**Background**

Our motion-control research group studies how two motors can share one toothed belt: one sets the speed, the other holds back with a set torque. We need a table-top demonstrator for our own experiments, which also serves on open days. We will build one, this year.

**Goals**

- Show the belt and everything that turns with it to people standing in front.
- Measure the belt's tension directly and continuously, not only the motors' torque.
- Set the tension by hand from 100 to 150 N in each span.
- Reach a difference of at least 12 N between the spans, for short periods, at a belt speed of 1 m/s.
- Bearings that last 5,000 hours at 3,000 rpm and full belt tension.

**Constraints**

- We supply the two motors: two-phase steppers, 2 A and 1.4 ohm a phase, 0.3 N m rated and 0.44 N m peak up to about 600 rpm, falling to about 0.1 N m at 3,000 rpm. Face 42 mm square, four M3 on a 31 mm square, pilot 22 mm, shaft 5 mm in diameter and 24 mm long, with a second shaft end at the rear.
- Our modular EtherCAT controller (118 x 130 x 108 mm, 24 V, 20 W) must be mounted on it, on a 35 mm rail.
- At most 900 mm wide, 600 mm deep and 500 mm high, at every setting.
- At most 35 kg, carried by two people.
- One 100 V AC outlet, 150 W.
- Dry indoor use, with an attendant.
- A latching emergency stop within reach of the person in front. It removes motor power, and releasing it must not restart anything.
- Parts and shop work together at about 1.5 million yen, without the motors and the controller.

The designer's answer:

**What the belt asks of the motors**

Peak torque and pulley radius settle the pull. With an HTD 5M pulley of 40 teeth the belt moves 200 mm a turn, so 1 m/s is 300 rpm. The pitch radius is 31.8 mm, and 0.44 N m / 0.0318 m gives 13.8 N between the spans. Sixty teeth would give 9.2 N, short of 12. Twenty teeth would double the pull, but 1 m/s then takes 600 rpm, where the torque starts to fall. Forty teeth need no gearing.

The larger load is the tension: 150 N in each span puts 300 N on each pulley. That load sizes shafts, bearings and frame.

**Reading tension as well as torque**

Motor current shows only the difference between the spans. A force sensor behind a whole pulley unit would carry 300 N, and friction under the unit's weight would falsify it. I press a roller 20 mm into the upper span instead. Each half then slopes 6 degrees, and the roller bears 2 x 100 N x sin 6° = 21 N. Two millimetres deeper, at 150 N a span, it bears 34 N. A 100 N button cell covers that with room for a hand on the belt.

A roller on a swinging arm would change its lever as it is set. This one hangs in a fork under a carriage on four 8 mm shafts in ball bushes. The belt lifts the carriage until the cell meets an M8 stud, so the vertical force passes through the cell. One turn of the stud is 1.25 mm, and a nut locks it.

**Keeping belt pull off the motors**

A pulley on the 5 mm motor shaft is the cheapest layout. The pulley is 32 mm wide, so the belt pulls at least 16 mm from the motor's face: 300 N x 16 mm on a 5 mm section is about 390 N/mm², reversed every turn. That shaft would not last.

Each pulley therefore has its own 42CrMo4 shaft on two 6201 bearings, 32 mm apart. At its 10 mm seat, beside the collar, the same moment gives 49 N/mm². The bearing housing has a nose that reaches through the plate to 1 mm behind the pulley, which leaves the belt 23.5 mm ahead of the front bearing. That bearing carries 300 x (1 + 23.5/32) = 520 N. With a rating of about 6.8 kN it lasts 12,400 hours at 3,000 rpm. The roller's fork and pin keep the plate's front 28 mm behind the belt's middle, so with both bearings behind the 12 mm plate the overhang would be 45 mm and, at the same spacing, the life about 4,600 hours, under the target.

A slit coupling rated 2 N m joins shaft and motor. Each motor stands on four posts, seated at both ends in shallow bores cut in one set-up with the plates' centre bores. These seats centre the motor.

**Taking up the belt without tilting a pulley**

With fixed centres, the roller's depth and the belt's length would decide the tension between them. Sliding only a pulley and its bearings would spoil the coupling's alignment. So the left 107 mm of the belt plate, with pulley, bearings and motor, moves as one unit, 4 mm either way.

A joint plate behind it laps the long plate under four M5 screws in slots. An M5 jack screw at the height of the pulley axes pushes the unit outward. While the screws are slack, a 5 mm key with 0.05 mm of play stops the unit from cocking, and a nose on the jack's block stops it from lifting. A slotted shoe clamps the left cheek to the sloping base.

The belt runs 34 mm in front of the long plate's middle, so 300 N bends the plate with 10.2 N m. The plate is 12 mm thick. A rib 10 mm wide and 18 mm deep, held by six screws, raises its second moment from about 21,000 to about 63,000 mm⁴ where it runs, as long as the screws do not slip.

**A console that faces the viewer under 500 mm**

The controller and drives need a deck to stand on, and the switchgear a housing. A flat deck 132 mm high would leave about 34 mm above the breaker's lever for the cables. A flat deck at the rear wall's 307 mm would lift the belt frame by about 110 mm, and the roller's guides would then reach about 550 mm. One at 200 mm would fit, but the drives' lamps would face the ceiling. A deck sloping 20 degrees gives height at the rear, keeps the belt low and turns the drives' lamps toward the viewer. The belt plate itself stands upright.

The console is 1.5 mm DC01 sheet, welded and powder coated. Its 1.27 m² weigh 15 kg; at 3 mm they would weigh 30 kg and break the mass limit. Two hat sections stiffen the deck. Four handles, two a side, have the weight between them.

**Guarding the belt and showing the couplings**

The belt runs in at both pulleys and at the roller, and an attendant can't catch every visitor's hand. A clear box, bonded from 2 mm polycarbonate, therefore covers the belt. Two screws hold it on posts that stand inside the belt's loop. The roller's fork passes through a slot in its top, so the stud stays within reach. The gaps beside the fork and above the plate are 6 mm at most. Behind the fork 8 mm stay open to the plate; a test finger must show that nobody reaches the belt there. A clear tube grips the tail of each bearing housing and closes off the coupling; the clamp screws go in through two holes in it.

The plate stands 15 mm higher than the couplings and hides them from most viewers. A mirror of polished stainless steel above each one, under the motor plate's two upper screws, shows it over the plate. It leans 35 degrees forward, which turns a glance that falls 20 degrees straight down onto the coupling. It goes on after the coupling's clamp screws, because it covers their way in.

**Motor power, braking and the stop**

A 150 W supply makes 24 V. Control takes about 1.6 A, or 38 W. Copper loss is 4 windings x (2 A)² x 1.4 ohm = 22 W. The braking motor feeds the pulling one over a common bus. What is left over goes to a brake chopper, which at 26.5 V puts 6.2 A through 4.3 ohm. It sits on the drives' side of the contactor, so it still works after a stop.

The stop's two contacts are in series with the contactor's coil, and two poles in series cut the motor bus. A separate start button pulls the contactor in. Both buttons are low on the right wall, 85 and 165 mm from the front.

Each drive has a power board and a control board. A link unit gives it speed or torque commands from the EtherCAT controller.

**Shapes for a single build**

The budget rules out tooling. Plates, cheeks and mounts are milled from 6061, with outlines kept flat so that most need few set-ups. Posts and most spacers are turned from 303. The deck, walls and mirrors are laser cut and folded. The cases of drives and link units are printed in nylon and screwed to milled bases; a mould for two of each would never pay. Pulleys, belt, bearings, bushes, couplings, cell and switchgear are bought.

**Leads, assembly and service**

Each drive's leads drop through a 40 mm hole to a clip under the deck. Motor and encoder leads pass grommets of 19 mm bore, wide enough for the 6.2 x 15.4 mm encoder plug.

The belt frame is built on the bench and bolted to the deck with four screws. The belt slides on with the right pulley. The roller is set to its depth while the belt is slack; only then is the belt jacked to 100 N a span, and the six take-up screws are drawn tight. The order matters, because pressing the roller 20 mm into a taut belt takes 2 mm more belt and would load the shafts well beyond 300 N. The belt's guard goes on last.

The floor panel is wired separately. Two plugs and an earth wire join it to the deck through the open rear.

**Check against the brief**

The second contactor called for below is still missing from the model that follows. Without it the demonstrator can't be released for building.

- One built: met. Nothing needs tooling. Whether it can be finished this year isn't known until the suppliers and the shop give their lead times.
- Visible from the front: met for belt and pulleys through the clear guard, and for the couplings in their mirrors; missed for the roller, the shafts, the motors' rotors and the code discs. The fork's front cheek, 23 mm wide, covers the 22 mm roller; it must be narrowed to the 15 mm of the pin's head, so that the roller's rim shows on both sides. The others stay hidden in housings, motors and caps, and I ask the buyer whether the pulleys that turn with them show enough. Even with the guard, the rig runs only with an attendant.
- Direct tension reading: met in layout for the upper span; the lower span's tension follows from that and the motors' torque. The carriage's weight can be calibrated out, bush friction only in part.
- 100 to 150 N a span: to be tested. I expect 2 mm of stud travel to cover it. The stop allows 4.5 mm, so a careless hand can exceed 150 N. That stays open: once the travel is measured, the guide shafts must be shortened so that their stop washers end it at 150 N.
- 12 N at 1 m/s: 13.8 N by calculation, which leaves 0.06 N m at the pulley for the drag of belt and bearings; to be tested.
- 5,000 bearing hours: met by calculation, 12,400 at the front shaft bearings. The roller's bearings carry only 17 N each.
- Motors and controller: met. The motor plate has the 31 mm square of holes and a bore for the 22 mm pilot, the coupling takes the 5 mm shaft, and the controller has its own 35 mm rail, 138 mm long for its 118 mm.
- Size: met, 779 mm over the handles, 510 mm deep, which leaves 90 mm for the mains plug, 423 mm high as set and 442 mm with the roller fully up.
- 35 kg, carried by two: met by estimate, 24.4 kg or about 12 kg a person, to be weighed.
- 100 V, 150 W: not shown yet. Control and copper take about 60 W at 2 A a phase; iron, drive and supply losses and the power to speed up the belt have to be added, and the draw measured at the outlet. Short current peaks are to be tested.
- Dry indoor use: met. The sheet is powder coated, and the open vents ask only for a dry room.
- Emergency stop: missed, because it relies on one contactor and fails if both series poles weld. A second contactor in series must cut the bus if the first sticks, and the start circuit must stay dead until both have dropped out; the inner rail is nearly full, so room for it has to be worked out, and its wires with it. The latching button, within reach at 85 mm from the front, and the separate start are in the circuit, to be tested.
- 1.5 million yen: not costed. Parts and shop work must be priced before anything is ordered. Bought pulleys, printed cases and plain plate work serve it.

design.py (build123d, millimetres) builds the pieces and their assembly, and ends with product, the parts list, where each made piece names the folder of its shop programs. Its other words: bodies: what moves as one, the first standing still; joins: how the copies of a body hold; joints: a tree, each at 0 in the pose drawn; after: joints that move first; holds_by: the pair that keeps a setting, or hand, or load; stops: copies that meet at the end of a range; couples: gears, screws, belts and cables; cables: drawn only; order: each copy with the way it comes from, and how far; show: about six seconds of the product at work; comes_out: pulls right out; bends: pressed aside as the other moves; yearly: how many are made in a year; spec: the ratings, loads, sizes and flows of such a product; drives: what moves each axis. Part 1 of 4:

FILE: design.py
"""Two-motor belt tension demonstrator on a sloped console: x along the belt, y to the rear, z up."""
import math
from functools import cache

from build123d import *


# ---- Screw holes
CLEAR = {2: 2.4, 2.5: 2.9, 3: 3.4, 4: 4.5, 5: 5.5}
PITCH = {2: 0.4, 2.5: 0.45, 3: 0.5, 4: 0.7, 5: 0.8, 8: 1.25}
SINK = {3: (6, 3.4), 4: (8, 4.4), 5: (9.5, 5.2)}  # counterbores: diameter, depth
CLINCH = {4: (5.4, 7.9), 5: (6.4, 8.7)}  # clinch nuts: shank, body
EDGE = 0.3  # broken edges
LEAD_IN = 0.5  # chamfers of seats and shaft ends

# ---- Console. On the deck, v runs up the slope from the front edge and h stands square to it.
WIDTH, DEPTH, FRONT_Z, SLOPE, SLOPE_RUN = 685, 502, 132, 20, 480
SHEET, BEND_R = 1.5, 2
FOOT_H = 10
SILL_Z = FOOT_H + SHEET
RISE = math.tan(math.radians(SLOPE))
TOP_Z = FRONT_Z + SLOPE_RUN * RISE
RETURN, SIDE_FLANGE, RELIEF = 22, 25, 2  # flanges that carry the panels
REAR_LIP = 3
RIG_X = -56  # middle of the belt, the drives and the spare rail
ROW_V, CABLE_HOLE, CABLE_HOLE_X = 77, 40, 66
DRIVE_X = 116
LINK_XS, LINK_V, LINK_HOLE_V = (212, 299), 164, 236
CONTROLLER_X, CONTROLLER_V = 254, 325
GROMMET_V, CELL_LEAD_X = 333, -5
GROMMET, SMALL_GROMMET = (25, 19, 31, 2), (6, 4, 9, 1.5)  # hole, bore, flange and its thickness; the large one passes a 14-way plug
BRACKET_SPAN, BRACKET_FLANGE, BRACKET_DROP, BRACKET_NUT_Z, BRACKET_NUT_V = (-8, 24), 18, 34, -24, -15.5  # under each cable hole
GROMMET_BRACKET_X = 17.5  # from a grommet's middle to its bracket
P_CLIP_DS, P_CLIP_T, P_CLIP_W, P_CLIP_LEG = (15, 15, 13, 18, 12, 12), 1.4, 12, 8  # under the cable holes, then under the grommets
SPARE_HOLE, SPARE_HOLE_X, SPARE_HOLE_V = 5, 286, 493
STIFFENER_VS, STIFFENER_L, STIFFENER_W, STIFFENER_CROWN, STIFFENER_H = (164, 410), 660, 56, 26, 15
PANEL_SCREW_X = WIDTH / 2 - 14
FOOT_YS, BOTTOM_SCREW_Y, REAR_SCREW_ZS = (40, 480), 260, (35, 150, 265)
SEAM_SCREW_XS, SEAM_SCREW_IN = (-115, 115), 14  # along the three long seams
FRONT_SCREWS = [(x, SEAM_SCREW_IN) for x in SEAM_SCREW_XS]
TOP_SCREWS = [(x, TOP_Z - SEAM_SCREW_IN) for x in SEAM_SCREW_XS]
LOW_SCREWS = [(x, FOOT_H + SEAM_SCREW_IN) for x in SEAM_SCREW_XS]
FLOOR_FLANGE_L = 626  # the bottom's rear edge is folded up, and screwed to the rear panel
LUG_OUT, LUG_L, LUG_HOLE, LUG_HOLE_IN, LUG_HOLE_Y = 31, 40, 5.5, 9.5, 25  # ear that screws the console to its stand
LUG_NECK, LUG_JOGGLE = 2.5, 45  # it is joggled down by the height of the feet, and lies flat on the stand
VENT_L, VENT_W, VENT_PITCH = 50, 4, 10
REAR_VENTS, BOTTOM_VENTS = (0, 235, 4, 6), (0, 160, 4, 6)  # middle, columns, rows
INLET_AT, LAN_AT = (240, 75), (240, 175)  # x and z on the rear panel
STOP_AT, START_AT = (85, 62), (165, 62)  # y and z on the right side, at the hand of whoever stands in front
BUTTON_HOLE, BUTTON_NOTCH = 22.3, (3.2, 13)  # IEC 60947-5-1, size 22
INLET_CUT, INLET_SCREW_X, LAN_CUT = (27.5, 47.5), 20, (15, 19)
HANDLE_D, HANDLE_OUT, HANDLE_R, HANDLE_SPAN, HANDLE_Z = 8, 43, 12, 160, 132
HANDLE_YS = (128, 374)  # two a side, with the console's weight between them
HANDLE_FOOT_W, HANDLE_FOOT_T, HANDLE_SCREW = 16, 5, 20
BACKING_L, BACKING_H, BACKING_T, BACKING_NOSE = 216, 36, 3, 4.5  # inside the wall behind each handle

# ---- Mounting rails, EN 60715 top hat 35 x 7.5
RAIL_W, RAIL_H, RAIL_CROWN, RAIL_T = 35, 7.5, 27, 1
RAIL_L, RAIL_SLOT_L, RAIL_SLOT_W, RAIL_SLOT_XS, RAIL_SCREW_X = 90, 24, 4.5, (-15, 20, 55), 23
INNER_RAIL_L, INNER_RAIL_X, INNER_RAIL_Y, INNER_RAIL_SCREWS = 350, -127, 425, (-165, 165)  # just inside the rear panel
CONTROLLER_RAIL_L, CONTROLLER_RAIL_SCREWS = 138, (-45, 45)
END_CLAMP = (8, 44, 22)

# ---- Belt frame
PLATE_Y, PLATE_T, LAP_T = 166, 12, 6
BACK_Y = PLATE_Y + PLATE_T
AXIS_Z, PLATE_ABOVE, PLATE_BELOW = 314.5, 30, 117
PLATE_H = PLATE_ABOVE + PLATE_BELOW
CENTRES = 389
AXIS_XS = (RIG_X - CENTRES / 2, RIG_X + CENTRES / 2)
LEFT_END, SHORT_END, LONG_START, JOINT_END, RIGHT_END = -313, -206, -196, -162, 177
TAKE_UP = 4  # the left unit shifts so far either way
JOINT_X, JOINT_ZS = -180, (208, 246, 295, 333)
CHEEK_T, CHEEK_D, CHEEK_CORNER, CHEEK_ZS, CHEEK_SINK = 10, 73, 4, (222, 279, 336), 4.5
CHEEK_XS = (LEFT_END + CHEEK_T / 2, RIGHT_END - CHEEK_T / 2)
CHEEK_VS, CHEEK_THREAD = (230, 258), 15  # the right cheek's screws from the base
SHOE_W, SHOE_H, SHOE_VS, SHOE_SLOT_VS, SHOE_SCREW_VS = 22, 12, (214, 282), (248, 274), (222, 261)  # it slides on the base with the left cheek
SHOE_X = LEFT_END + CHEEK_T + SHOE_W / 2
BASE_T, BASE_VS, BASE_OVER = 8, (200, 284), 8
BAY_XS, BAY_V, BAY_CORNER = (-272, 158), 242, 8  # the base is cut back behind the plates, so a socket reaches the lowest joint screw
BASE_SCREWS = [(RIG_X + dx, v) for dx in (-145, 145) for v in (250, 274)]
BLIND_THREAD = 9.5  # in the front plate's back
# The jack pushes at the height of the pulleys' axes, against a lug that also stiffens the joint plate across the gap
JACK_H, JACK_OUT, JACK_L = 14.5, 8.5, 50
JACK_LUG, JACK_LUG_X, JACK_LUG_SCREW_X = (40, 20), -200, 13
JACK_BLOCK, JACK_BLOCK_X, JACK_SCREWS = (16, 30), -148, [(-3, -9), (-3, 9)]
KEEPER_L, KEEPER_T, KEEPER_PLAY = 16, 4.5, 0.15  # the block's nose holds the joint plate on its lap while the screws are slack
GUIDE_KEY, GUIDE_KEY_L, GUIDE_KEY_Z, GUIDE_KEY_PLAY = 5, 25, 270.5, 0.05  # DIN 6885 A 5 x 5 x 25, guides the take-up
RIB, RIB_X, RIB_Z, RIB_SCREW_PITCH, RIB_SCREW_COUNT = (310, 10, 18), 3, 270.5, 58, 6  # keeps the front plate straight against the belt's pull
# The belt's guard clears the left pulley anywhere in its take-up; its posts stand inside the belt's loop
GUARD_T, GUARD_XS, GUARD_ZS, GUARD_PLAY = 2, (-293, RIGHT_END), (276, 352), 1
GUARD_POST_L, GUARD_POST_XS, GUARD_POST_Z = 53, (-110, 80), 302.5

# ---- Belt and pulleys: HTD 5M to ISO 13050, 25 wide
TOOTH_PITCH, PULLEY_TEETH, BELT_TEETH, BELT_W, BELT_Y = 5, 40, 196, 25, 138
BELT_BACK, BELT_LAND, BELT_TOOTH_H, BELT_TOOTH_R, BELT_ROOT_R = 1.2, 0.57, 2.06, 1.49, 0.43
PITCH_R = TOOTH_PITCH * PULLEY_TEETH / (2 * math.pi)
PULLEY_OD, PULLEY_W, PULLEY_FACE = 2 * (PITCH_R - BELT_LAND), 32, 27
GROOVE_DEPTH, GROOVE_R, GROOVE_FLANK, TOOTH_TIP_R = 2.2, 1.6, 6, 0.5
FLANGE_D, FLANGE_SEAT, FLANGE_T, FLANGE_FLARE = 68, 50, 1.5, 12
STAKES, STAKE_D, STAKE_H = 8, 2.4, 0.4  # where the hub's rim is punched over each flange
PULLEY_Y = BELT_Y - PULLEY_W / 2
KEY_B, KEY_L, KEY_IN_SHAFT, KEY_IN_HUB = 3, 20, 1.8, 1.4  # DIN 6885 A 3 x 3 x 20
END_WASHER_D, END_WASHER_T = 12, 2

# ---- Pulley shaft, on two 6201 bearings; the housing's nose brings the front one close behind the pulley.
# A belt pull of 300 N puts 520 N on that one: 12000 hours at top speed.
SHAFT_D, SHAFT_COLLAR, SHAFT_JOURNAL, SHAFT_TAIL, SHAFT_THREAD = 10, 16, 12, 8, 12
BEARING_D, BEARING_W, BEARING_RINGS, BEARING_YS = 32, 10, (18.4, 19), (156.5, 188.5)
CLIP_Y = BEARING_YS[1] + BEARING_W
SHAFT_YS = (PULLEY_Y + 0.5, 218)
SHAFT_GROOVE, BORE_GROOVE = (11.5, 1.1), (33.7, 1.3)  # DIN 471 12 x 1, DIN 472 32 x 1.2
SPIGOT_D, HOUSING_FLANGE, HOUSING_FLANGE_T, HOUSING_PCD, HOUSING_LIP = 38, 56, 4, 47, 27
HOUSING_YS = (PULLEY_Y + PULLEY_W + 1, CLIP_Y + 4)
COUPLING_D, COUPLING_L, COUPLING_Y = 30, 30, 204
COUPLING_SCREW_X, COUPLING_SCREW_Z = 9, 10.5
COUPLING_GUARD, COUPLING_GUARD_Y, COUPLING_GUARD_HOLE = (44, SPIGOT_D - 0.04, 48), 186.5, 6.5  # a tube that grips the housing's tail, between the screw heads at both ends

# ---- Motors: 42 mm flange, four M3 on a 31 square, pilot 22, shaft 5
POST_D, POST_GAP, POST_SQUARE, POST_THREAD = 8, 60, 46, 13
POST_SEAT_D, POST_SEAT = POST_D + 0.03, 1.5  # both ends stand in seats that are cut with the plates' bores, and centre the motor
POST_L = POST_GAP + 2 * POST_SEAT
POST_FLATS, POST_FLATS_L, POST_FLATS_Z = 7, 8, 10.5  # for a spanner
MOTOR_PLATE, MOTOR_PLATE_T = 56, 6
MOTOR_Y = BACK_Y + POST_GAP + MOTOR_PLATE_T
MIRROR_W, MIRROR_L, MIRROR_LEAN, MIRROR_ZS = MOTOR_PLATE, 50, 35, (19, 31)  # its foot and its bend, above the motor's axis
MOTOR_S, MOTOR_CORNER, MOTOR_L, MOTOR_COVER, MOTOR_SQUARE, MOTOR_PILOT = 42.3, 4.5, 65, 10, 31, 22
PILOT_BORE = MOTOR_PILOT + 0.06
MOTOR_SHAFT, MOTOR_SHAFT_L, ROTOR_D, COIL_D = 5, 24, 26, 37
CAP_L, CAP_WALL, CAP_BLEND, CAP_NOTCH, CAP_SINK = 22, 1.8, 1.5, 6.5, 6
CAP_SCREWS = [(s * 18.6, 0) for s in (-1, 1)]  # each in a notch of the cap's side
BOARD_T = 1.6
ENCODER_BOARD, ENCODER_CORNER, ENCODER_POST_X, ENCODER_POST_H = (32, 36), 8, 13, 8.5
DISC_D, DISC_Z, DISC_TRACK_R, DISC_HUB, DISC_SCREW_Z = 20, 5, 7.63, 11, 2.75
ENCODER_MOUTH = 19

# ---- Roller mount
ROLLER_D, ROLLER_W, ROLLER_Z = 22, 27, 338.5
ROLLER_BEARING = (6, 13, 5)  # 686
FORK_W, FORK_D, FORK_GAP, FORK_TOP_W, FORK_TOP_T, FORK_FILLET, FORK_SCREW_X = 23, 40, 29, 33, 7, 4.5, 13
PIN_HEAD, PIN_HEAD_T, PIN_NECK, PIN_TAIL = 15, 2.5, 8, 7
PIN_SLOT = (1.2, 1.5)  # a screwdriver holds the pin here while its nut is turned
CARRIAGE, CARRIAGE_Z, GUIDE_SEAT = (50, 42, 8), 361, 1.5
CARRIAGE_TOP = CARRIAGE_Z + CARRIAGE[2]
GUIDE_D, GUIDE_L, GUIDE_THREAD = 8, 49, 12
GUIDES = [(x, y) for y in (-15, 15) for x in (-20, 20)]
GUIDE_TOP = CARRIAGE_TOP - GUIDE_SEAT + GUIDE_L
STOP_WASHER_D, STOP_WASHER_T = 14, 2.5
MOUNT_W, MOUNT_FRONT, MOUNT_T, MOUNT_Z = 60, 30, 10, 397
MOUNT_TOP = MOUNT_Z + MOUNT_T
UPRIGHT_T, UPRIGHT_Z, UPRIGHT_SCREW_X, UPRIGHT_ZS, UPRIGHT_THREAD = 12, 278, 20, (289, 334), 15
BUSH_D, BUSH_L, BUSH_FLANGE, BUSH_FLATS, BUSH_FLANGE_T, BUSH_SCREW_Y, BUSH_SINK = 13, 24, 28, 18, 5, 10.5, 3.1
CELL_BASE, CELL_BASE_T, CELL_D, CELL_H, CELL_SQUARE = 24, 3, 12, 7, 17
STUD_L, STUD_TIP = 45, CARRIAGE_TOP + CELL_H
ROLLER_DOWN = GUIDE_TOP - MOUNT_TOP - BUSH_FLANGE_T
ROLLER_UP = MOUNT_TOP + BUSH_FLANGE_T - BUSH_L - CARRIAGE_TOP

# ---- Drives and link units: x across, y up the slope, z square to the deck
UNIT_W, UNIT_L, UNIT_WALL, DRIVE_H, LINK_H = 36, 70, 1.6, 50, 86
UNIT_BASE_W, UNIT_BASE_H, UNIT_BULGE, UNIT_SCREW_Y, UNIT_LUG_W, UNIT_LUG_T = 39, 7, 39, 43, 11, 3
PLINTH_Z, PLINTH_PLAY, CASE_SCREW_X, CASE_SCREW_Z = 12, 0.3, 12, 9.8
UNIT_RAIL_GROOVE, UNIT_DISH, UNIT_DISH_Y = (35, 2), (7.5, 2.5, 2.5), 36.4  # across the underside; in the bulges at both ends
UNIT_VENT, UNIT_VENT_PITCH = (27, 1.6), 4
LINK_EYE_D, LINK_EYE_X, LINK_EYE_Z = 3, -3, 37  # a dimple in a link unit's front, between its vents
DRIVE_VENTS, LINK_VENTS = [(19, 7)], [(15, 4), (47, 9)]  # lowest slot, number of slots
BOARD_L, BOARD_PLAY, WINDOW_PLAY = 65, 0.3, 0.4
POWER_FACE, CONTROL_FACE, LINK_FACE = -13, 11, -1.8  # x of each board's component side
HEADER_Z, HEADER_PITCH, HEADER_PIN, HEADER_COLUMNS = 16, 2.54, 0.64, 10
HEADER_SOCKET = (HEADER_COLUMNS * HEADER_PITCH, 5, 8.5)
LINK_SCREW_YS, LINK_SCREW_Z = (-20, -6, 20), 38
LAMPS = [(-12.5, 26), (-9.5, 26)]
# Sockets: height above the board, length along it, depth
# No two on one unit take the same plug, but for the network's.
POWER2, POWER3, POWER4, SERIAL3 = (6, 7.5, 9), (6, 10, 9), (6, 12.4, 9), (5, 8, 9)
PUD14, PUD40, RJ45, USB, DIAL = (7, 16, 11), (7, 42, 11), (13.5, 16, 21), (8, 4, 8), (7, 7, 8)
USB_STAND, PLUG_OUT, PLUG_GRIP, RJ_PLUG, RJ_PLUG_OUT = 6, 4, 0.04, (8, 11.7), 17
SUPPLY_Y, BRAKE_Y, MOTOR_PLUG_Y, ENCODER_Y, SIGNAL_Y, USB_Y = 12.5, -4.5, -24, 23, -10, 26
LINK_SUPPLY_Y, LINK_SERIAL_Y, LINK_SIGNAL_Y, LINK_NET_YS, LINK_DIAL_Y = -24, -6, 20, (-22, -2), 16

# ---- Controller: supply, processor and three option modules
CONTROLLER, CONTROLLER_SEAMS = (118, 130, 108), (-29, -9, 11, 31, 51)
CONTROLLER_NET, CONTROLLER_LAN, CONTROLLER_SUPPLY, CONTROLLER_IO = (-19, -12), (-19, -47), (-38, -24), (22, 2)
CONTROLLER_SOCKET, CONTROLLER_SOCKET_AT, CONTROLLER_SCREW_AT = (9, 70), (2, -18), (22, -54)
HOOD, HOOD_SCREW_AT = (12, 46, 38), (-12, 15)

# ---- Inside the console: middle, width, length, shoulder, height and poles of each unit on the inner rail
BREAKER = (14, 36, 84, 52, 76, 2)
FILTER = (-30, 40, 90, 48, 60, 3)
CONTACTOR = (-82, 45, 70, 50, 66, 5)
CHOPPER = (-128, 36, 90, 48, 70, 2)
TERMINALS = (-205, 108, 76, 36, 36, 18)
AMPLIFIER = (-273, 23, 90, 58, 82, 2)
# The terminals' poles from the left; those of each group are bridged at their screws
STATE_POLE, ZERO_POLES, CONTROL_POLES, BUS_POLES, HOLD_POLE, COIL_POLE = 0, range(1, 8), range(8, 14), range(14, 16), 16, 17
TERMINAL_PITCH = TERMINALS[1] / TERMINALS[5]
FUSE_PLUG, FUSE_FOOT, FUSE_Y = (5.6, 26, 22), (3.6, 14, 6), -5  # each holds a fuse 5 x 20
BLOCK_SOCKET, BLOCK_SOCKET_Y, CELL_SOCKET, CELL_PITCH, RAIL_PLUG_OUT = (11, TERMINALS[1] - 0.4), 26, (9, 23), 3.5, 14
SUPPLY, SUPPLY_AT, SUPPLY_HOLES, SUPPLY_STEP, SUPPLY_PITCH = (159, 97, 30), (112, 380), (117, 77), 17, 9.5  # its terminals face the rear
BOTTOM_EARTH_ATS, SILL_EARTH_AT, REAR_EARTH_AT = [(215, 430), (265, 400)], (190, 14), (290, 60)  # studs in the bottom, the deck and the rear panel
EARTH_LOOP_Y = 220  # the rear panel's earth wire loops forward to here, so it is the last to go taut as the panel comes off

# ---- Cables
CORE_D, WIRE_D, CELL_LEAD_D, CELL_CORE_D = 1.3, 2.2, 2.5, 0.8  # cores of 0.35 mm2, single wires of 1 mm2
SLEEVE_D, THIN_SLEEVE_D, NETWORK_D, SERVICE_D, LOOM_D = 6, 5, 6, 5.5, 6.5
COLLAR_WALL, COLLAR_L = 0.6, 13  # shrunk over a sleeve's open end

LOW = (Align.CENTER, Align.CENTER, Align.MIN)
HIGH = (Align.CENTER, Align.CENTER, Align.MAX)
FLIP = Rot(180, 0, 0)
DECK = Location((0, 0, FRONT_Z), (SLOPE, 0, 0))


def on_deck(x, v, h=0):
    return DECK * Pos(x, v, h)


def to_front(x, y, z):
    """A place whose z points to the front and whose y points up."""
    return Location((x, y, z), (90, 0, 0))


def to_rear(x, y, z):
    return Location((x, y, z), (-90, 0, 0))


def to_side(side, x, y, z):
    """A place whose z points to the right (side 1) or left (side -1), and whose y points up."""
    return Plane((x, y, z), x_dir=(0, side, 0), z_dir=(side, 0, 0)).location


def square(side):
    return [(x * side / 2, y * side / 2) for y in (-1, 1) for x in (-1, 1)]


def shifted(points, x, y=0):
    return [(px + x, py + y) for px, py in points]


def at_height(points, z):
    return [(x, y, z) for x, y in points]


def revolved(outline):
    """A turned piece from its half section, (radius, z)."""
    with BuildPart() as piece:
        with BuildSketch(Plane.XZ):
            Polygon(*outline, align=None)
        revolve(axis=Axis.Z)
    return piece.part


def ring(outside, bore, length):
    with BuildPart() as piece:
        Cylinder(outside / 2, length, align=LOW)
        Hole(bore / 2)
    return piece.part


def bent_section(middle):
    """The section of a bent sheet, from the corners of its middle line."""
    with BuildLine() as line:
        FilletPolyline(*middle, radius=BEND_R + SHEET / 2)
    sides = [line.wire().offset_2d(SHEET / 2, side=side, closed=False) for side in (Side.LEFT, Side.RIGHT)]
    ends = [sorted((side @ 0, side @ 1), key=lambda p: (p - Vector(middle[0])).length) for side in sides]
    return Face(Wire([*sides[0].edges(), *sides[1].edges(), *map(Edge.make_line, *ends)]))


# ================================================================ Console
UNIT_SPOTS = [(RIG_X + s * DRIVE_X, ROW_V) for s in (-1, 1)] + [(x, LINK_V) for x in LINK_XS]
UNIT_SCREWS = [(x, v + s * UNIT_SCREW_Y) for x, v in UNIT_SPOTS for s in (-1, 1)]
RAIL_SCREWS = [(RIG_X + s * RAIL_SCREW_X, ROW_V) for s in (-1, 1)] + [(CONTROLLER_X + x, CONTROLLER_V) for x in CONTROLLER_RAIL_SCREWS]
CABLE_HOLES = [(RIG_X + s * CABLE_HOLE_X, ROW_V) for s in (-1, 1)] + [(x, LINK_HOLE_V) for x in LINK_XS]
GROMMETS = [(x, GROMMET_V) for x in AXIS_XS]
DECK_HOLES = [
    (CLINCH[4][0], UNIT_SCREWS + RAIL_SCREWS),
    (CLINCH[5][0], BASE_SCREWS),
    (CABLE_HOLE, CABLE_HOLES),
    (GROMMET[0], GROMMETS),
    (SMALL_GROMMET[0], [(CELL_LEAD_X, GROMMET_V)]),
    (SPARE_HOLE, [(s * SPARE_HOLE_X, SPARE_HOLE_V) for s in (-1, 1)]),
]
SIDE_SCREW_YS = (*FOOT_YS, BOTTOM_SCREW_Y)
HANDLE_LEGS = [(s * HANDLE_SPAN / 2, 0) for s in (-1, 1)]
HANDLE_SCREWS = [(x + s * HANDLE_SCREW, 0) for x, _ in HANDLE_LEGS for s in (-1, 1)]
FEET = [(s * PANEL_SCREW_X, y) for s in (-1, 1) for y in FOOT_YS]
BOTTOM_SCREWS = [(s * PANEL_SCREW_X, BOTTOM_SCREW_Y) for s in (-1, 1)] + FRONT_SCREWS
REAR_SCREWS = [(s * PANEL_SCREW_X, z) for s in (-1, 1) for z in REAR_SCREW_ZS] + TOP_SCREWS + LOW_SCREWS
SUPPLY_SCREWS = [(SUPPLY_AT[0] + x * SUPPLY_HOLES[1], SUPPLY_AT[1] + y * SUPPLY_HOLES[0]) for x, y in square(1)]
FLOOR_RAIL_SCREWS = [(INNER_RAIL_X + x, INNER_RAIL_Y) for x in INNER_RAIL_SCREWS]


def deck_line(inset):
    """Corners (y, z) of the deck's section, inset from its outside."""
    front = FRONT_Z - inset / math.cos(math.radians(SLOPE)) + inset * RISE
    knee = SLOPE_RUN + inset * math.tan(math.radians(SLOPE / 2))
    return [(RETURN, SILL_Z + inset), (inset, SILL_Z + inset), (inset, front), (knee, TOP_Z - inset), (DEPTH - inset, TOP_Z - inset), (DEPTH - inset, TOP_Z - RETURN)]


def make_deck():
    with BuildPart() as deck:
        extrude(Plane.YZ * bent_section(deck_line(SHEET / 2)), amount=WIDTH / 2, both=True)
        for d, spots in DECK_HOLES:
            with Locations(*[on_deck(x, v) for x, v in spots]):
                Hole(d / 2, SHEET)
        with Locations(*[Pos(x, y, SILL_Z + SHEET) for x, y in FRONT_SCREWS], *[to_rear(x, DEPTH, z) for x, z in TOP_SCREWS]):
            Hole(CLINCH[4][0] / 2, SHEET)
        with Locations((*SILL_EARTH_AT, SILL_Z + SHEET)):  # clinch stud M4
            Hole(4 / 2, SHEET)
    return deck.part


BEND_OUT = BEND_R + SHEET
SILL_SPAN = (RETURN + RELIEF, DEPTH - BEND_OUT - RELIEF)  # y of the side's lower flange
JAMB_SPAN = (SILL_Z + BEND_OUT + RELIEF, TOP_Z - RETURN - RELIEF)  # z of its rear flange


@cache
def side_face(buttons):
    """The flat part of a side, (y, z), up to the start of its two bends."""
    line = deck_line(SHEET)
    sill, jamb = SILL_Z + BEND_OUT, DEPTH - BEND_OUT
    reliefs = [
        (jamb - RELIEF, line[5][1]), (jamb - RELIEF, JAMB_SPAN[1]), (jamb, JAMB_SPAN[1]),
        (jamb, JAMB_SPAN[0]), (SILL_SPAN[1], JAMB_SPAN[0]), (SILL_SPAN[1], sill),
        (SILL_SPAN[0], sill), (SILL_SPAN[0], sill + RELIEF), (RETURN, sill + RELIEF),
    ]
    with BuildSketch() as face:
        with BuildLine():
            FilletPolyline(*line, radius=BEND_R)
            Polyline(line[5], *reliefs, line[0])
        make_face()
        with Locations(*[spot for y in HANDLE_YS for spot in shifted(HANDLE_SCREWS, y, HANDLE_Z)]):
            Circle(CLEAR[5] / 2, mode=Mode.SUBTRACT)
        if buttons:
            with Locations(STOP_AT, START_AT):
                Circle(BUTTON_HOLE / 2, mode=Mode.SUBTRACT)
            with Locations(START_AT):
                Rectangle(*BUTTON_NOTCH, align=(Align.CENTER, Align.MIN), mode=Mode.SUBTRACT)
    return face.sketch


def side_wall(buttons):
    """As on the right; its outer face is x = 0."""
    with BuildSketch() as flange:  # bend and flange, seen from the end
        with Locations((-BEND_OUT, BEND_OUT)):
            Circle(BEND_OUT)
            Circle(BEND_R, mode=Mode.SUBTRACT)
            Rectangle(BEND_OUT, BEND_OUT, align=(Align.MIN, Align.MAX), mode=Mode.INTERSECT)
        with Locations((-BEND_OUT, 0)):
            Rectangle(SIDE_FLANGE - BEND_OUT, SHEET, align=(Align.MAX, Align.MIN))
    inward = PANEL_SCREW_X - WIDTH / 2
    with BuildPart() as side:
        extrude(Plane.YZ * side_face(buttons), amount=SHEET, dir=(-1, 0, 0))
        extrude(to_front(0, SILL_SPAN[0], SILL_Z) * flange.sketch, amount=SILL_SPAN[1] - SILL_SPAN[0], dir=(0, 1, 0))
        extrude(Pos(0, DEPTH, JAMB_SPAN[0]) * FLIP * flange.sketch, amount=JAMB_SPAN[1] - JAMB_SPAN[0], dir=(0, 0, 1))
        with Locations(*[Pos(inward, y, SILL_Z + SHEET) for y in SIDE_SCREW_YS], *[to_rear(inward, DEPTH, z) for z in REAR_SCREW_ZS]):
            Hole(CLINCH[4][0] / 2, SHEET)
    return side.part


def make_right_side():
    return side_wall(buttons=True)


def make_left_side():
    return mirror(side_wall(buttons=False), about=Plane.YZ)


def make_stiffener():
    """A hat section, spot welded under the deck"""
    brim, crown, low, high = STIFFENER_W / 2, (STIFFENER_CROWN - SHEET) / 2, SHEET / 2, STIFFENER_H - SHEET / 2
    section = bent_section([(-brim, low), (-crown, low), (-crown, high), (crown, high), (crown, low), (brim, low)])
    with BuildPart() as stiffener:
        extrude(Plane.YZ * section, amount=STIFFENER_L / 2, both=True)
    return stiffener.part


def make_clip_bracket():
    """Spot welded under the deck, with its leg at the rim of a cable hole"""
    section = bent_section([(-BRACKET_FLANGE, -SHEET / 2), (-SHEET / 2, -SHEET / 2), (-SHEET / 2, -BRACKET_DROP)])
    with BuildPart() as bracket:
        extrude(to_front(0, BRACKET_SPAN[0], 0) * section, amount=BRACKET_SPAN[1] - BRACKET_SPAN[0], dir=(0, 1, 0))
        with Locations(to_side(1, 0, 0, BRACKET_NUT_Z)):
            Hole(CLINCH[5][0] / 2, SHEET)
    return bracket.part


def vent_spots(x, y, columns, rows):
    return [Pos(x, y) * spot for spot in GridLocations(VENT_L + VENT_PITCH, VENT_PITCH, columns, rows).local_locations]


def make_rear_panel():
    with BuildPart() as panel:
        with BuildSketch():
            with Locations((0, SILL_Z)):
                RectangleRounded(WIDTH, TOP_Z + REAR_LIP - SILL_Z, 1, align=(Align.CENTER, Align.MIN))
            with Locations(*REAR_SCREWS):
                Circle(CLEAR[5] / 2, mode=Mode.SUBTRACT)
            with Locations(*vent_spots(*REAR_VENTS)):
                SlotOverall(VENT_L, VENT_W, mode=Mode.SUBTRACT)
            with Locations(REAR_EARTH_AT):  # clinch stud M4
                Circle(4 / 2, mode=Mode.SUBTRACT)
            with Locations(LAN_AT):
                RectangleRounded(*LAN_CUT, 0.5, mode=Mode.SUBTRACT)
            with Locations(INLET_AT):  # IEC 60320 C14 inlet
                RectangleRounded(*INLET_CUT, 2, mode=Mode.SUBTRACT)
                with GridLocations(2 * INLET_SCREW_X, 0, 2, 1):
                    Circle(CLEAR[3] / 2, mode=Mode.SUBTRACT)
        extrude(amount=SHEET)
    return panel.part


FLOOR_HALF = WIDTH / 2 - SHEET
LUG_RUN = FOOT_H / math.tan(math.radians(LUG_JOGGLE))
LUG_END, LUG_CORNER = -FLOOR_HALF - LUG_OUT, 3


@cache
def floor_face():
    """The flat part of the bottom, up to its ear and to the bend of its rear flange."""
    with BuildSketch() as face:
        with Locations((0, SHEET)):
            Rectangle(2 * FLOOR_HALF, DEPTH - SHEET, align=(Align.CENTER, Align.MIN))
        fillet([corner for corner in face.vertices() if corner.X > 0 or corner.Y > LUG_L], LUG_CORNER)
        with Locations((0, DEPTH - BEND_OUT)):
            Rectangle(FLOOR_FLANGE_L, BEND_OUT, align=(Align.CENTER, Align.MIN), mode=Mode.SUBTRACT)
            with GridLocations(FLOOR_FLANGE_L + RELIEF, 0, 2, 1):
                SlotOverall(2 * (BEND_OUT + RELIEF), RELIEF, rotation=90, mode=Mode.SUBTRACT)
        with Locations(*FEET, *BOTTOM_SCREWS):
            Circle(CLEAR[5] / 2, mode=Mode.SUBTRACT)
        with Locations(*SUPPLY_SCREWS):
            Circle(CLEAR[3] / 2, mode=Mode.SUBTRACT)
        with Locations(*FLOOR_RAIL_SCREWS):
            Circle(CLINCH[4][0] / 2, mode=Mode.SUBTRACT)
        with Locations(*BOTTOM_EARTH_ATS):  # clinch studs M4
            Circle(4 / 2, mode=Mode.SUBTRACT)
        with Locations(*vent_spots(*BOTTOM_VENTS)):
            SlotOverall(VENT_L, VENT_W, mode=Mode.SUBTRACT)
    return face.sketch


def make_bottom_panel():
    middle, knee = SHEET / 2, -FLOOR_HALF - LUG_NECK
    flange = bent_section([(DEPTH - BEND_OUT - 1, middle), (DEPTH - middle, middle), (DEPTH - middle, RETURN)])
    ear = bent_section([(-FLOOR_HALF, middle), (knee, middle), (knee - LUG_RUN, middle - FOOT_H), (LUG_END, middle - FOOT_H)])
    with BuildPart() as panel:
        extrude(floor_face(), amount=SHEET, dir=(0, 0, 1))
        extrude(Plane.YZ * flange, amount=FLOOR_FLANGE_L / 2, both=True)
        extrude(to_front(0, SHEET, 0) * ear, amount=LUG_L - SHEET, dir=(0, 1, 0))
        fillet(panel.edges().filter_by(Axis.Z).group_by(Axis.X)[0], LUG_CORNER)
        with Locations((LUG_END + LUG_HOLE_IN, LUG_HOLE_Y, SHEET - FOOT_H)):
            Hole(LUG_HOLE / 2, SHEET)
        with Locations(*[to_rear(x, DEPTH, z - FOOT_H) for x, z in LOW_SCREWS]):
            Hole(CLINCH[4][0] / 2, SHEET)
    return panel.part


def make_handle():
    with BuildPart() as handle:
        with BuildLine(Plane.XZ) as path:
            FilletPolyline((-HANDLE_SPAN / 2, 0), (-HANDLE_SPAN / 2, HANDLE_OUT), (HANDLE_SPAN / 2, HANDLE_OUT), (HANDLE_SPAN / 2, 0), radius=HANDLE_R)
        with BuildSketch():
            with Locations(HANDLE_LEGS[0]):
                Circle(HANDLE_D / 2)
        sweep(path=path.wire())
    return handle.part


def make_handle_foot():
    with BuildPart() as foot:
        with BuildSketch():
            SlotCenterToCenter(2 * HANDLE_SCREW, HANDLE_FOOT_W)
            Circle(HANDLE_D / 2 + 0.1, mode=Mode.SUBTRACT)
            with GridLocations(2 * HANDLE_SCREW, 0, 2, 1):
                Circle(CLEAR[5] / 2, mode=Mode.SUBTRACT)
        extrude(amount=HANDLE_FOOT_T)
    return foot.part


def make_handle_backing():
    """Its nose is cut to the deck's slope"""
    x, y = BACKING_L / 2, BACKING_H / 2
    with BuildPart() as backing:
        with BuildSketch() as flat:
            Polygon((-x, -y), (x, -y), (x, y), ((y - BACKING_NOSE) / RISE - x, y), (-x, BACKING_NOSE), align=None)
            fillet(flat.vertices(), 3)
            with Locations(*HANDLE_SCREWS):
                Circle(CLINCH[5][0] / 2, mode=Mode.SUBTRACT)
        extrude(amount=BACKING_T)
    return backing.part


RAIL_HALF = [(RAIL_CROWN / 2, 0), (RAIL_CROWN / 2, RAIL_H - RAIL_T), (RAIL_W / 2, RAIL_H - RAIL_T), (RAIL_W / 2, RAIL_H), (RAIL_CROWN / 2 - RAIL_T, RAIL_H), (RAIL_CROWN / 2 - RAIL_T, RAIL_T)]
RAIL_SECTION = RAIL_HALF + [(-y, z) for y, z in reversed(RAIL_HALF)]


def rail(length):
    with BuildPart() as bar:
        with BuildSketch(Plane.YZ):
            Polygon(*RAIL_SECTION, align=None)
        extrude(amount=length / 2, both=True)
    return bar.part


def make_rail():
    with BuildPart() as bar:
        add(rail(RAIL_L))
        with BuildSketch():
            with Locations(*[(x, 0) for x in RAIL_SLOT_XS]):
                SlotOverall(RAIL_SLOT_L, RAIL_SLOT_W)
        extrude(amount=RAIL_T, mode=Mode.SUBTRACT)
    return bar.part


def drilled_rail(length, screws):
    with BuildPart() as bar:
        add(rail(length))
        with Locations(*[(x, 0, RAIL_T) for x in screws]):
            Hole(CLEAR[4] / 2)
    return bar.part


def make_inner_rail():
    return drilled_rail(INNER_RAIL_L, INNER_RAIL_SCREWS)


def make_controller_rail():
    return drilled_rail(CONTROLLER_RAIL_L, CONTROLLER_RAIL_SCREWS)


# ================================================================ Belt frame
# The three plates share one origin: x as in the product, y = 0 on the pulleys' axes, z = 0 on the front face.
POSTS = square(POST_SQUARE)
HOUSING_SCREWS = [(HOUSING_PCD / 2 * x, HOUSING_PCD / 2 * y) for x, y in ((1, 0), (0, 1), (-1, 0), (0, -1))]
CHEEK_SCREWS = [[(x, z - AXIS_Z) for z in CHEEK_ZS] for x in CHEEK_XS]
JOINT_SCREWS = [(JOINT_X, z - AXIS_Z) for z in JOINT_ZS]
UPRIGHT_SCREWS = [(RIG_X + s * UPRIGHT_SCREW_X, z - AXIS_Z) for z in UPRIGHT_ZS for s in (-1, 1)]
JACK_LUG_HOLES = [(s * JACK_LUG_SCREW_X, 0) for s in (-1, 1)]
LUG_SCREWS, BLOCK_SCREWS = shifted(JACK_LUG_HOLES, JACK_LUG_X), shifted(JACK_SCREWS, JACK_BLOCK_X)
RIB_HOLES = [((k - (RIB_SCREW_COUNT - 1) / 2) * RIB_SCREW_PITCH, 0) for k in range(RIB_SCREW_COUNT)]
RIB_SCREWS = shifted(RIB_HOLES, RIB_X, RIB_Z - AXIS_Z)
GUARD_POSTS = [(x, GUARD_POST_Z - AXIS_Z) for x in GUARD_POST_XS]
GUIDE_KEY_AT = ((LONG_START + JOINT_END) / 2, GUIDE_KEY_Z - AXIS_Z)
GUIDE_KEY_RUN = (GUIDE_KEY_L - GUIDE_KEY) / 2
GUIDE_GROOVE = [(GUIDE_KEY_AT[0] - GUIDE_KEY_RUN - TAKE_UP, GUIDE_KEY_AT[1]), (JOINT_END + GUIDE_KEY, GUIDE_KEY_AT[1])]  # open at the plate's end
GUIDE_GROOVE_DEPTH = GUIDE_KEY / 2 + 0.2


def plate_blank(x0, x1, thickness, top=0):
    with BuildPart() as plate:
        with BuildSketch(Plane.XY.offset(top)):
            with Locations((x0, -PLATE_BELOW)):
                RectangleRounded(x1 - x0, PLATE_H, 1, align=(Align.MIN, Align.MIN))
        extrude(amount=-thickness)
        chamfer(plate.faces().sort_by(Axis.Z)[-1].edges(), EDGE)
    return plate.part


def cheek_notches(side):
    """Counterbores of the cheek's screws, open to the plate's end."""
    with BuildSketch() as notches:
        with Locations(*shifted(CHEEK_SCREWS[side > 0], side * CHEEK_T / 2)):
            SlotCenterToCenter(CHEEK_T, SINK[5][0])
    return notches.sketch


def make_front_plate():
    with BuildPart() as plate:
        add(plate_blank(LONG_START, RIGHT_END, PLATE_T))
        with Locations((JOINT_END + TAKE_UP, 0, -LAP_T)):  # lap for the joint plate
            Box(PLATE_H, 2 * PLATE_H, LAP_T, align=(Align.MAX, Align.CENTER, Align.MAX), mode=Mode.SUBTRACT)
        with Locations((AXIS_XS[1], 0)):
            Hole(SPIGOT_D / 2)
            with Locations(*POSTS):
                CounterBoreHole(CLEAR[4] / 2, SINK[4][0] / 2, SINK[4][1])
            with Locations(*HOUSING_SCREWS):
                Hole(4 / 2)
        extrude(cheek_notches(1), amount=CHEEK_SINK, dir=(0, 0, -1), mode=Mode.SUBTRACT)
        with Locations(*CHEEK_SCREWS[1]):
            Hole(CLEAR[5] / 2)
        with Locations(*GUARD_POSTS):
            Hole(CLEAR[4] / 2)
        with Locations(*JOINT_SCREWS, *UPRIGHT_SCREWS):
            Hole(5 / 2)
        with Locations(*[Pos(x, y, -PLATE_T) * FLIP for x, y in BLOCK_SCREWS + RIB_SCREWS]):
            Hole(4 / 2, BLIND_THREAD)
        with Locations(*[Pos(x, y, -PLATE_T) * FLIP for x, y in shifted(POSTS, AXIS_XS[1])]):
            Hole(POST_SEAT_D / 2, POST_SEAT)
        with BuildSketch(Plane.XY.offset(-LAP_T)):
            with Locations(GUIDE_KEY_AT):
                SlotOverall(GUIDE_KEY_L, GUIDE_KEY)
        extrude(amount=GUIDE_KEY / 2, mode=Mode.SUBTRACT)
        chamfer(plate.edges().filter_by(GeomType.CIRCLE).filter_by(lambda e: abs(e.radius - SPIGOT_D / 2) < 0.01), LEAD_IN)
    return plate.part


def make_short_plate():
    with BuildPart() as plate:
        add(plate_blank(LEFT_END, SHORT_END, LAP_T))
        with Locations((AXIS_XS[0], 0)):
            Hole(SPIGOT_D / 2)
            with Locations(*POSTS):
                CounterBoreHole(CLEAR[4] / 2, SINK[4][0] / 2, SINK[4][1])
            with Locations(*HOUSING_SCREWS):
                Hole(4 / 2)
        extrude(cheek_notches(-1), amount=CHEEK_SINK, dir=(0, 0, -1), mode=Mode.SUBTRACT)
        with Locations(*CHEEK_SCREWS[0]):
            Hole(CLEAR[5] / 2)
        chamfer(plate.edges().filter_by(GeomType.CIRCLE).filter_by(lambda e: abs(e.radius - SPIGOT_D / 2) < 0.01), LEAD_IN)
    return plate.part


def make_joint_plate():
    with BuildPart() as plate:
        add(plate_blank(LEFT_END, JOINT_END, LAP_T, -LAP_T))
        with Locations((AXIS_XS[0], 0)):
            Hole(SPIGOT_D / 2)
            with Locations(*POSTS, *HOUSING_SCREWS):
                Hole(CLEAR[4] / 2)
        with Locations(*CHEEK_SCREWS[0]):
            Hole(CLEAR[5] / 2)
        with Locations(*LUG_SCREWS):
            Hole(4 / 2)
        with BuildSketch():
            with Locations(*JOINT_SCREWS):
                SlotCenterToCenter(2 * TAKE_UP, CLEAR[5])
        extrude(amount=-PLATE_T, mode=Mode.SUBTRACT)
        with Locations(*[Pos(x, y, -PLATE_T) * FLIP for x, y in shifted(POSTS, AXIS_XS[0])]):
            Hole(POST_SEAT_D / 2, POST_SEAT)
        with BuildSketch(Plane.XY.offset(-LAP_T)):
            SlotArc(Edge.make_line(*GUIDE_GROOVE), GUIDE_KEY + GUIDE_KEY_PLAY)
        extrude(amount=-GUIDE_GROOVE_DEPTH, mode=Mode.SUBTRACT)
        chamfer(plate.edges().filter_by(GeomType.CIRCLE).filter_by(lambda e: abs(e.radius - SPIGOT_D / 2) < 0.01), LEAD_IN)
    return plate.part


def cheek_foot(v, above=0):
    """A point on or above the cheek's sloping foot, in its own plane: x from the plate's back, y from the pulleys' axes."""
    p = on_deck(0, v, BASE_T + above).position
    return p.Y - BACK_Y, p.Z - AXIS_Z


CHEEK_HOLES = [Location((0, z - AXIS_Z, 0), (0, -90, 0)) for z in CHEEK_ZS]
CHEEK_FOOT_HOLES = [Pos(*cheek_foot(v)) * Rot(0, 0, SLOPE) * Rot(90, 0, 0) for v in CHEEK_VS]
CHEEK_SHOE_HOLES = [cheek_foot(v, SHOE_H / 2) for v in SHOE_SCREW_VS]
SHOE_HOLES = [to_side(1, SHOE_W / 2, v, SHOE_H / 2) for v in SHOE_SCREW_VS]
SHOE_CLAMPS = [(SHOE_X, v) for v in SHOE_SLOT_VS]


def cheek():
    x, y = cheek_foot(BASE_VS[0])
    with BuildPart() as plate:
        with BuildSketch() as flat:
            Polygon((0, y - x * RISE), (CHEEK_D, y + (CHEEK_D - x) * RISE), (CHEEK_D, PLATE_ABOVE), (0, PLATE_ABOVE), align=None)
            corners = flat.vertices().group_by(Axis.X)
            fillet(corners[-1].sort_by(Axis.Y)[-1], CHEEK_CORNER)
            fillet([corners[0].sort_by(Axis.Y)[0], corners[-1].sort_by(Axis.Y)[0]], 1)
        extrude(amount=CHEEK_T / 2, both=True)
        with Locations(*CHEEK_HOLES):
            Hole(5 / 2, CHEEK_THREAD)
    return plate.part


def make_left_cheek():
    with BuildPart() as plate:
        add(cheek())
        with Locations(*CHEEK_SHOE_HOLES):
            Hole(5 / 2)
    return plate.part


def make_right_cheek():
    with BuildPart() as plate:
        add(cheek())
        with Locations(*CHEEK_FOOT_HOLES):
            Hole(5 / 2, CHEEK_THREAD)
    return plate.part


def make_cheek_shoe():
    """Clamps the left cheek to the base from above, anywhere in its take-up; y is the deck's v"""
    with BuildPart() as shoe:
        with BuildSketch():
            with Locations((0, SHOE_VS[0])):
                RectangleRounded(SHOE_W, SHOE_VS[1] - SHOE_VS[0], 1, align=(Align.CENTER, Align.MIN))
            with Locations(*[(0, v) for v in SHOE_SLOT_VS]):
                SlotCenterToCenter(2 * TAKE_UP, CLEAR[5], mode=Mode.SUBTRACT)
        extrude(amount=SHOE_H)
        with Locations(*SHOE_HOLES):
            Hole(CLEAR[5] / 2, SHOE_W)
    return shoe.part


def make_frame_base():
    """Lies on the deck behind the plates, in the deck's x, v and h"""
    with BuildPart() as base:
        with BuildSketch() as flat:
            with Locations((LEFT_END - BASE_OVER, BASE_VS[0])):
                Rectangle(RIGHT_END - LEFT_END + 2 * BASE_OVER, BASE_VS[1] - BASE_VS[0], align=(Align.MIN, Align.MIN))
            with Locations((BAY_XS[0], BAY_V)):
                Rectangle(BAY_XS[1] - BAY_XS[0], BAY_V, align=(Align.MIN, Align.MAX), mode=Mode.SUBTRACT)
            front, bay, rear = flat.vertices().group_by(Axis.Y)
            fillet(bay, BAY_CORNER)
            fillet(front + rear, 4)
        extrude(amount=BASE_T)
        with Locations(*BASE_SCREWS):
            Hole(CLEAR[5] / 2)
        with Locations(*SHOE_CLAMPS):
            Hole(5 / 2)
        with Locations(*[Pos(CHEEK_XS[1], v) * FLIP for v in CHEEK_VS]):
            CounterBoreHole(CLEAR[5] / 2, SINK[5][0] / 2, SINK[5][1])
    return base.part


def make_tension_lug():
    """The jack screw pushes on its end"""
    with BuildPart() as lug:
        with BuildSketch():
            RectangleRounded(*JACK_LUG, 1)
            with Locations(*JACK_LUG_HOLES):
                Circle(CLEAR[4] / 2, mode=Mode.SUBTRACT)
        extrude(amount=JACK_H)
    return lug.part


def make_tension_block():
    """Carries the jack screw; its nose reaches over the end of the joint plate"""
    with BuildPart() as block:
        with BuildSketch():
            with Locations((-KEEPER_L / 2, 0)):
                RectangleRounded(JACK_BLOCK[0] + KEEPER_L, JACK_BLOCK[1], 1)
            with Locations(*JACK_SCREWS):
                Circle(CLEAR[4] / 2, mode=Mode.SUBTRACT)
        extrude(amount=JACK_H)
        for z, align in ((KEEPER_T, Align.MIN), (KEEPER_PLAY, Align.MAX)):
            with Locations((-JACK_BLOCK[0] / 2, 0, z)):
                Box(KEEPER_L, JACK_BLOCK[1], JACK_H, align=(Align.MAX, Align.CENTER, align), mode=Mode.SUBTRACT)
        with Locations(to_side(1, JACK_BLOCK[0] / 2, 0, JACK_OUT)):
            Hole(5 / 2, JACK_BLOCK[0])
    return block.part


def make_back_rib():
    """Flat bar, on edge behind the front plate"""
    with BuildPart() as rib:
        Box(*RIB, align=LOW)
        with Locations(*at_height(RIB_HOLES, RIB[2])):
            Hole(CLEAR[4] / 2)
    return rib.part


def make_guard_post():
    return tapped_rod(POST_D, GUARD_POST_L, 4, POST_THREAD)


def make_belt_guard():
    """Clear box, bonded from sheet and open to the plates; the roller's fork passes through its top"""
    wide, high, deep = GUARD_XS[1] - GUARD_XS[0], GUARD_ZS[1] - GUARD_ZS[0], GUARD_POST_L - GUARD_PLAY
    with BuildPart() as guard:
        with Locations((sum(GUARD_XS) / 2, sum(GUARD_ZS) / 2 - AXIS_Z, GUARD_PLAY)):
            Box(wide, high, deep + GUARD_T, align=LOW)
            chamfer(guard.faces().sort_by(Axis.Z)[-1].edges(), EDGE)
            Box(wide - 2 * GUARD_T, high - 2 * GUARD_T, deep, align=LOW, mode=Mode.SUBTRACT)
        with Locations((RIG_X, GUARD_ZS[1] - AXIS_Z, GUARD_PLAY)):
            Box(FORK_TOP_W + 2 * GUARD_PLAY, 3 * GUARD_T, deep, align=LOW, mode=Mode.SUBTRACT)
        with Locations(*at_height(GUARD_POSTS, GUARD_POST_L + GUARD_T)):
            Hole(CLEAR[4] / 2)
    return guard.part


# ================================================================ Belt
def belt_runs():
    """The pitch line, clockwise from the top of the left pulley, about the middle between the pulleys: (length, start, heading, curvature)."""
    half, above, round_roller = CENTRES / 2, ROLLER_Z - AXIS_Z, ROLLER_D / 2 + BELT_BACK
    apart = math.hypot(half, above)
    dip = math.asin((PITCH_R + round_roller) / apart) - math.atan2(above, half)
    span = math.sqrt(apart**2 - (PITCH_R + round_roller) ** 2)
    wrap = (PITCH_R * (math.pi + dip), -1 / PITCH_R)
    start, heading, runs = (-half + PITCH_R * math.sin(dip), PITCH_R * math.cos(dip)), -dip, []
    for length, curvature in ((span, 0), (2 * dip * round_roller, 1 / round_roller), (span, 0), wrap, (CENTRES, 0), wrap):
        runs.append((length, start, heading, curvature))
        start, heading = along_run(runs[-1], length, 0), heading + length * curvature
    return runs


def along_run(run, s, out):
    _, (x, y), heading, curvature = run
    now = heading + s * curvature
    if curvature:
        x, y = x + (math.sin(now) - math.sin(heading)) / curvature, y - (math.cos(now) - math.cos(heading)) / curvature
    else:
        x, y = x + s * math.cos(now), y + s * math.sin(now)
    return x - out * math.sin(now), y + out * math.cos(now)


BELT_RUNS = belt_runs()
BELT_L = sum(run[0] for run in BELT_RUNS)
BELT_STEP = BELT_L / BELT_TEETH


def on_belt(s, out):
    """The point s along the pitch line and out from it."""
    s %= BELT_L
    for run in BELT_RUNS:
        if s <= run[0]:
            break
        s -= run[0]
    return along_run(run, s, out)


def pulley_turn(side):
    """Degrees by which a pulley stands turned, so that its grooves take the belt's teeth."""
    run = 5 if side < 0 else 3
    x, y = on_belt(round((sum(r[0] for r in BELT_RUNS[:run]) + BELT_RUNS[run][0] / 2) / BELT_STEP) * BELT_STEP, 0)
    return math.degrees(math.atan2(y, x - side * CENTRES / 2)) % (360 / PULLEY_TEETH) + 90


def belt_tooth():
    """One pitch of the toothed side as (along, out): root fillet, crown, root fillet and land, each from the end of the last."""
    crown, fillet_out = BELT_TOOTH_R - BELT_TOOTH_H - BELT_LAND, -BELT_LAND - BELT_ROOT_R
    lean = math.asin((fillet_out - crown) / (BELT_TOOTH_R + BELT_ROOT_R))
    root = (BELT_TOOTH_R + BELT_ROOT_R) * math.cos(lean)
    half = [(root - BELT_ROOT_R * math.sin(turn), fillet_out + BELT_ROOT_R * math.cos(turn)) for turn in ((math.pi / 2 + lean) * f for f in (1, 0.5, 0))]
    return [(-s, out) for s, out in reversed(half)] + [(0, -BELT_LAND - BELT_TOOTH_H), *half, (BELT_STEP - root, -BELT_LAND)]

def make_belt():
    tooth = belt_tooth()
    with BuildPart() as belt:
        with BuildSketch():
            with BuildLine():  # the smooth back
                for run in BELT_RUNS:
                    ends = [along_run(run, f * run[0], BELT_BACK) for f in (0, 0.5, 1)]
                    ThreePointArc(*ends) if run[3] else Line(ends[0], ends[2])
            make_face()
            edges = []
            for k in range(BELT_TEETH):
                points = [on_belt(k * BELT_STEP + s, out) for s, out in tooth]
                edges += [Edge.make_three_point_arc(*points[n:n + 3]) for n in (0, 2, 4)] + [Edge.make_line(*points[6:])]
            make_face(edges, mode=Mode.SUBTRACT)
        extrude(amount=BELT_W / 2, both=True)
    return belt.part


# ================================================================ Pulley units; z points to the front
FLANGE_Z = PULLEY_FACE / 2 + FLANGE_T
FLANGES = [Pos(0, 0, PULLEY_FACE / 2), FLIP * Pos(0, 0, PULLEY_FACE / 2)]


def pulley_section():
    """Round-bottomed grooves whose flanks open outward, between rounded tips."""
    rim = PULLEY_OD / 2
    middle, flank = rim - GROOVE_DEPTH + GROOVE_R, math.radians(GROOVE_FLANK)
    start = Vector(middle - GROOVE_R * math.sin(flank), GROOVE_R * math.cos(flank))
    mouth = start + Vector(math.cos(flank), math.sin(flank)) * GROOVE_DEPTH
    with BuildSketch() as groove:
        with BuildLine():
            ThreePointArc(start, (middle - GROOVE_R, 0), (start.X, -start.Y))
            Polyline(start, mouth, (mouth.X, -mouth.Y), (start.X, -start.Y))
        make_face()
    with BuildSketch() as section:
        Circle(rim)
        with PolarLocations(0, PULLEY_TEETH):
            add(groove.sketch, mode=Mode.SUBTRACT)
        fillet(section.vertices().filter_by(lambda v: math.hypot(v.X, v.Y) > rim - 0.01), TOOTH_TIP_R)
    return section.sketch


def make_pulley():
    end, stakes = PULLEY_W / 2, PolarLocations(FLANGE_SEAT / 2, STAKES, 180 / STAKES).local_locations
    with BuildPart() as pulley:
        extrude(pulley_section(), amount=PULLEY_FACE / 2, both=True)
        Cylinder(FLANGE_SEAT / 2, PULLEY_W)
        with Locations(*[face * Pos(0, 0, FLANGE_T) * stake for face in FLANGES for stake in stakes]):
            Cylinder(STAKE_D / 2, STAKE_H, align=LOW)
            with Locations((0, 0, STAKE_H)):
                Cylinder(STAKE_D / 2, end - FLANGE_Z, align=LOW, mode=Mode.SUBTRACT)
        with Locations(Pos(0, 0, end), FLIP * Pos(0, 0, end)):
            CounterSinkHole(SHAFT_D / 2, SHAFT_D / 2 + EDGE, end, 90)
        Box(SHAFT_D / 2 + KEY_IN_HUB, KEY_B, PULLEY_W, align=(Align.MIN, Align.CENTER, Align.CENTER), mode=Mode.SUBTRACT)
    return pulley.part


def make_pulley_flange():
    """Its rim is flared, to lead the belt in."""
    seat, knee, rim = FLANGE_SEAT / 2, PULLEY_OD / 2, FLANGE_D / 2
    flare = (rim - knee) * math.tan(math.radians(FLANGE_FLARE))
    return revolved([(seat, 0), (knee, 0), (rim, flare), (rim, flare + FLANGE_T), (knee, FLANGE_T), (seat, FLANGE_T)])


def make_end_washer():
    return revolved([(CLEAR[4] / 2, 0), (END_WASHER_D / 2, 0), (END_WASHER_D / 2, END_WASHER_T - EDGE), (END_WASHER_D / 2 - EDGE, END_WASHER_T), (CLEAR[4] / 2, END_WASHER_T)])


# The shaft's z is measured from its front end, toward the front.
SHAFT_L = SHAFT_YS[1] - SHAFT_YS[0]
SHAFT_COLLAR_ZS = (SHAFT_YS[0] - PULLEY_Y - PULLEY_W, SHAFT_YS[0] - BEARING_YS[0])
SHAFT_CLIP_Z = SHAFT_YS[0] - CLIP_Y
SHAFT_STEP_Z = SHAFT_YS[0] - HOUSING_YS[1]
KEY_Z = SHAFT_YS[0] - BELT_Y
HUB_SEAT_D, JOURNAL_D, TAIL_D = SHAFT_D - 0.02, SHAFT_JOURNAL + 0.01, SHAFT_TAIL - 0.02  # g6, k5 and g6


def make_pulley_shaft():
    hub, collar, journal, tail = HUB_SEAT_D / 2, SHAFT_COLLAR / 2, JOURNAL_D / 2, TAIL_D / 2
    groove, behind = SHAFT_GROOVE[0] / 2, SHAFT_CLIP_Z - SHAFT_GROOVE[1]
    with BuildPart() as shaft:
        add(revolved([
            (0, 0), (hub - LEAD_IN, 0), (hub, -LEAD_IN), (hub, SHAFT_COLLAR_ZS[0]), (collar, SHAFT_COLLAR_ZS[0]), (collar, SHAFT_COLLAR_ZS[1]),
            (journal, SHAFT_COLLAR_ZS[1]), (journal, SHAFT_CLIP_Z), (groove, SHAFT_CLIP_Z), (groove, behind), (journal, behind),
            (journal, SHAFT_STEP_Z + LEAD_IN), (journal - LEAD_IN, SHAFT_STEP_Z), (tail, SHAFT_STEP_Z), (tail, LEAD_IN - SHAFT_L), (tail - LEAD_IN, -SHAFT_L), (0, -SHAFT_L),
        ]))
        Hole(4 / 2, SHAFT_THREAD)
        with BuildSketch(Plane.YZ.offset(SHAFT_D / 2 - KEY_IN_SHAFT)):
            with Locations((0, KEY_Z)):
                SlotOverall(KEY_L, KEY_B, rotation=90)
        extrude(amount=KEY_B, mode=Mode.SUBTRACT)
    return shaft.part


# The housing's z = 0 is the face that lies on the plate's back; here z points to the rear.
HOUSING_ZS = [y - BACK_Y for y in HOUSING_YS]
HOUSING_SEAT_Z, HOUSING_CLIP_Z = BEARING_YS[0] - BACK_Y, CLIP_Y - BACK_Y
HOUSING_SPIGOT = SPIGOT_D - 0.04


def make_bearing_housing():
    nose, tail = HOUSING_ZS
    spigot, body, flange, bore, groove = HOUSING_SPIGOT / 2, SPIGOT_D / 2, HOUSING_FLANGE / 2, BEARING_D / 2, BORE_GROOVE[0] / 2
    with BuildPart() as housing:
        add(revolved([
            (HOUSING_LIP / 2, nose), (spigot - LEAD_IN, nose), (spigot, nose + LEAD_IN), (spigot, 0), (flange, 0), (flange, HOUSING_FLANGE_T), (body, HOUSING_FLANGE_T),
            (body, tail - LEAD_IN), (body - LEAD_IN, tail), (bore + LEAD_IN, tail), (bore, tail - LEAD_IN), (bore, HOUSING_CLIP_Z + BORE_GROOVE[1]),
            (groove, HOUSING_CLIP_Z + BORE_GROOVE[1]), (groove, HOUSING_CLIP_Z), (bore, HOUSING_CLIP_Z), (bore, HOUSING_SEAT_Z), (HOUSING_LIP / 2, HOUSING_SEAT_Z),
        ]))
        with Locations(*HOUSING_SCREWS):
            Hole(CLEAR[4] / 2)
    return housing.part


BEARING_GAP = BEARING_YS[1] - BEARING_YS[0] - BEARING_W
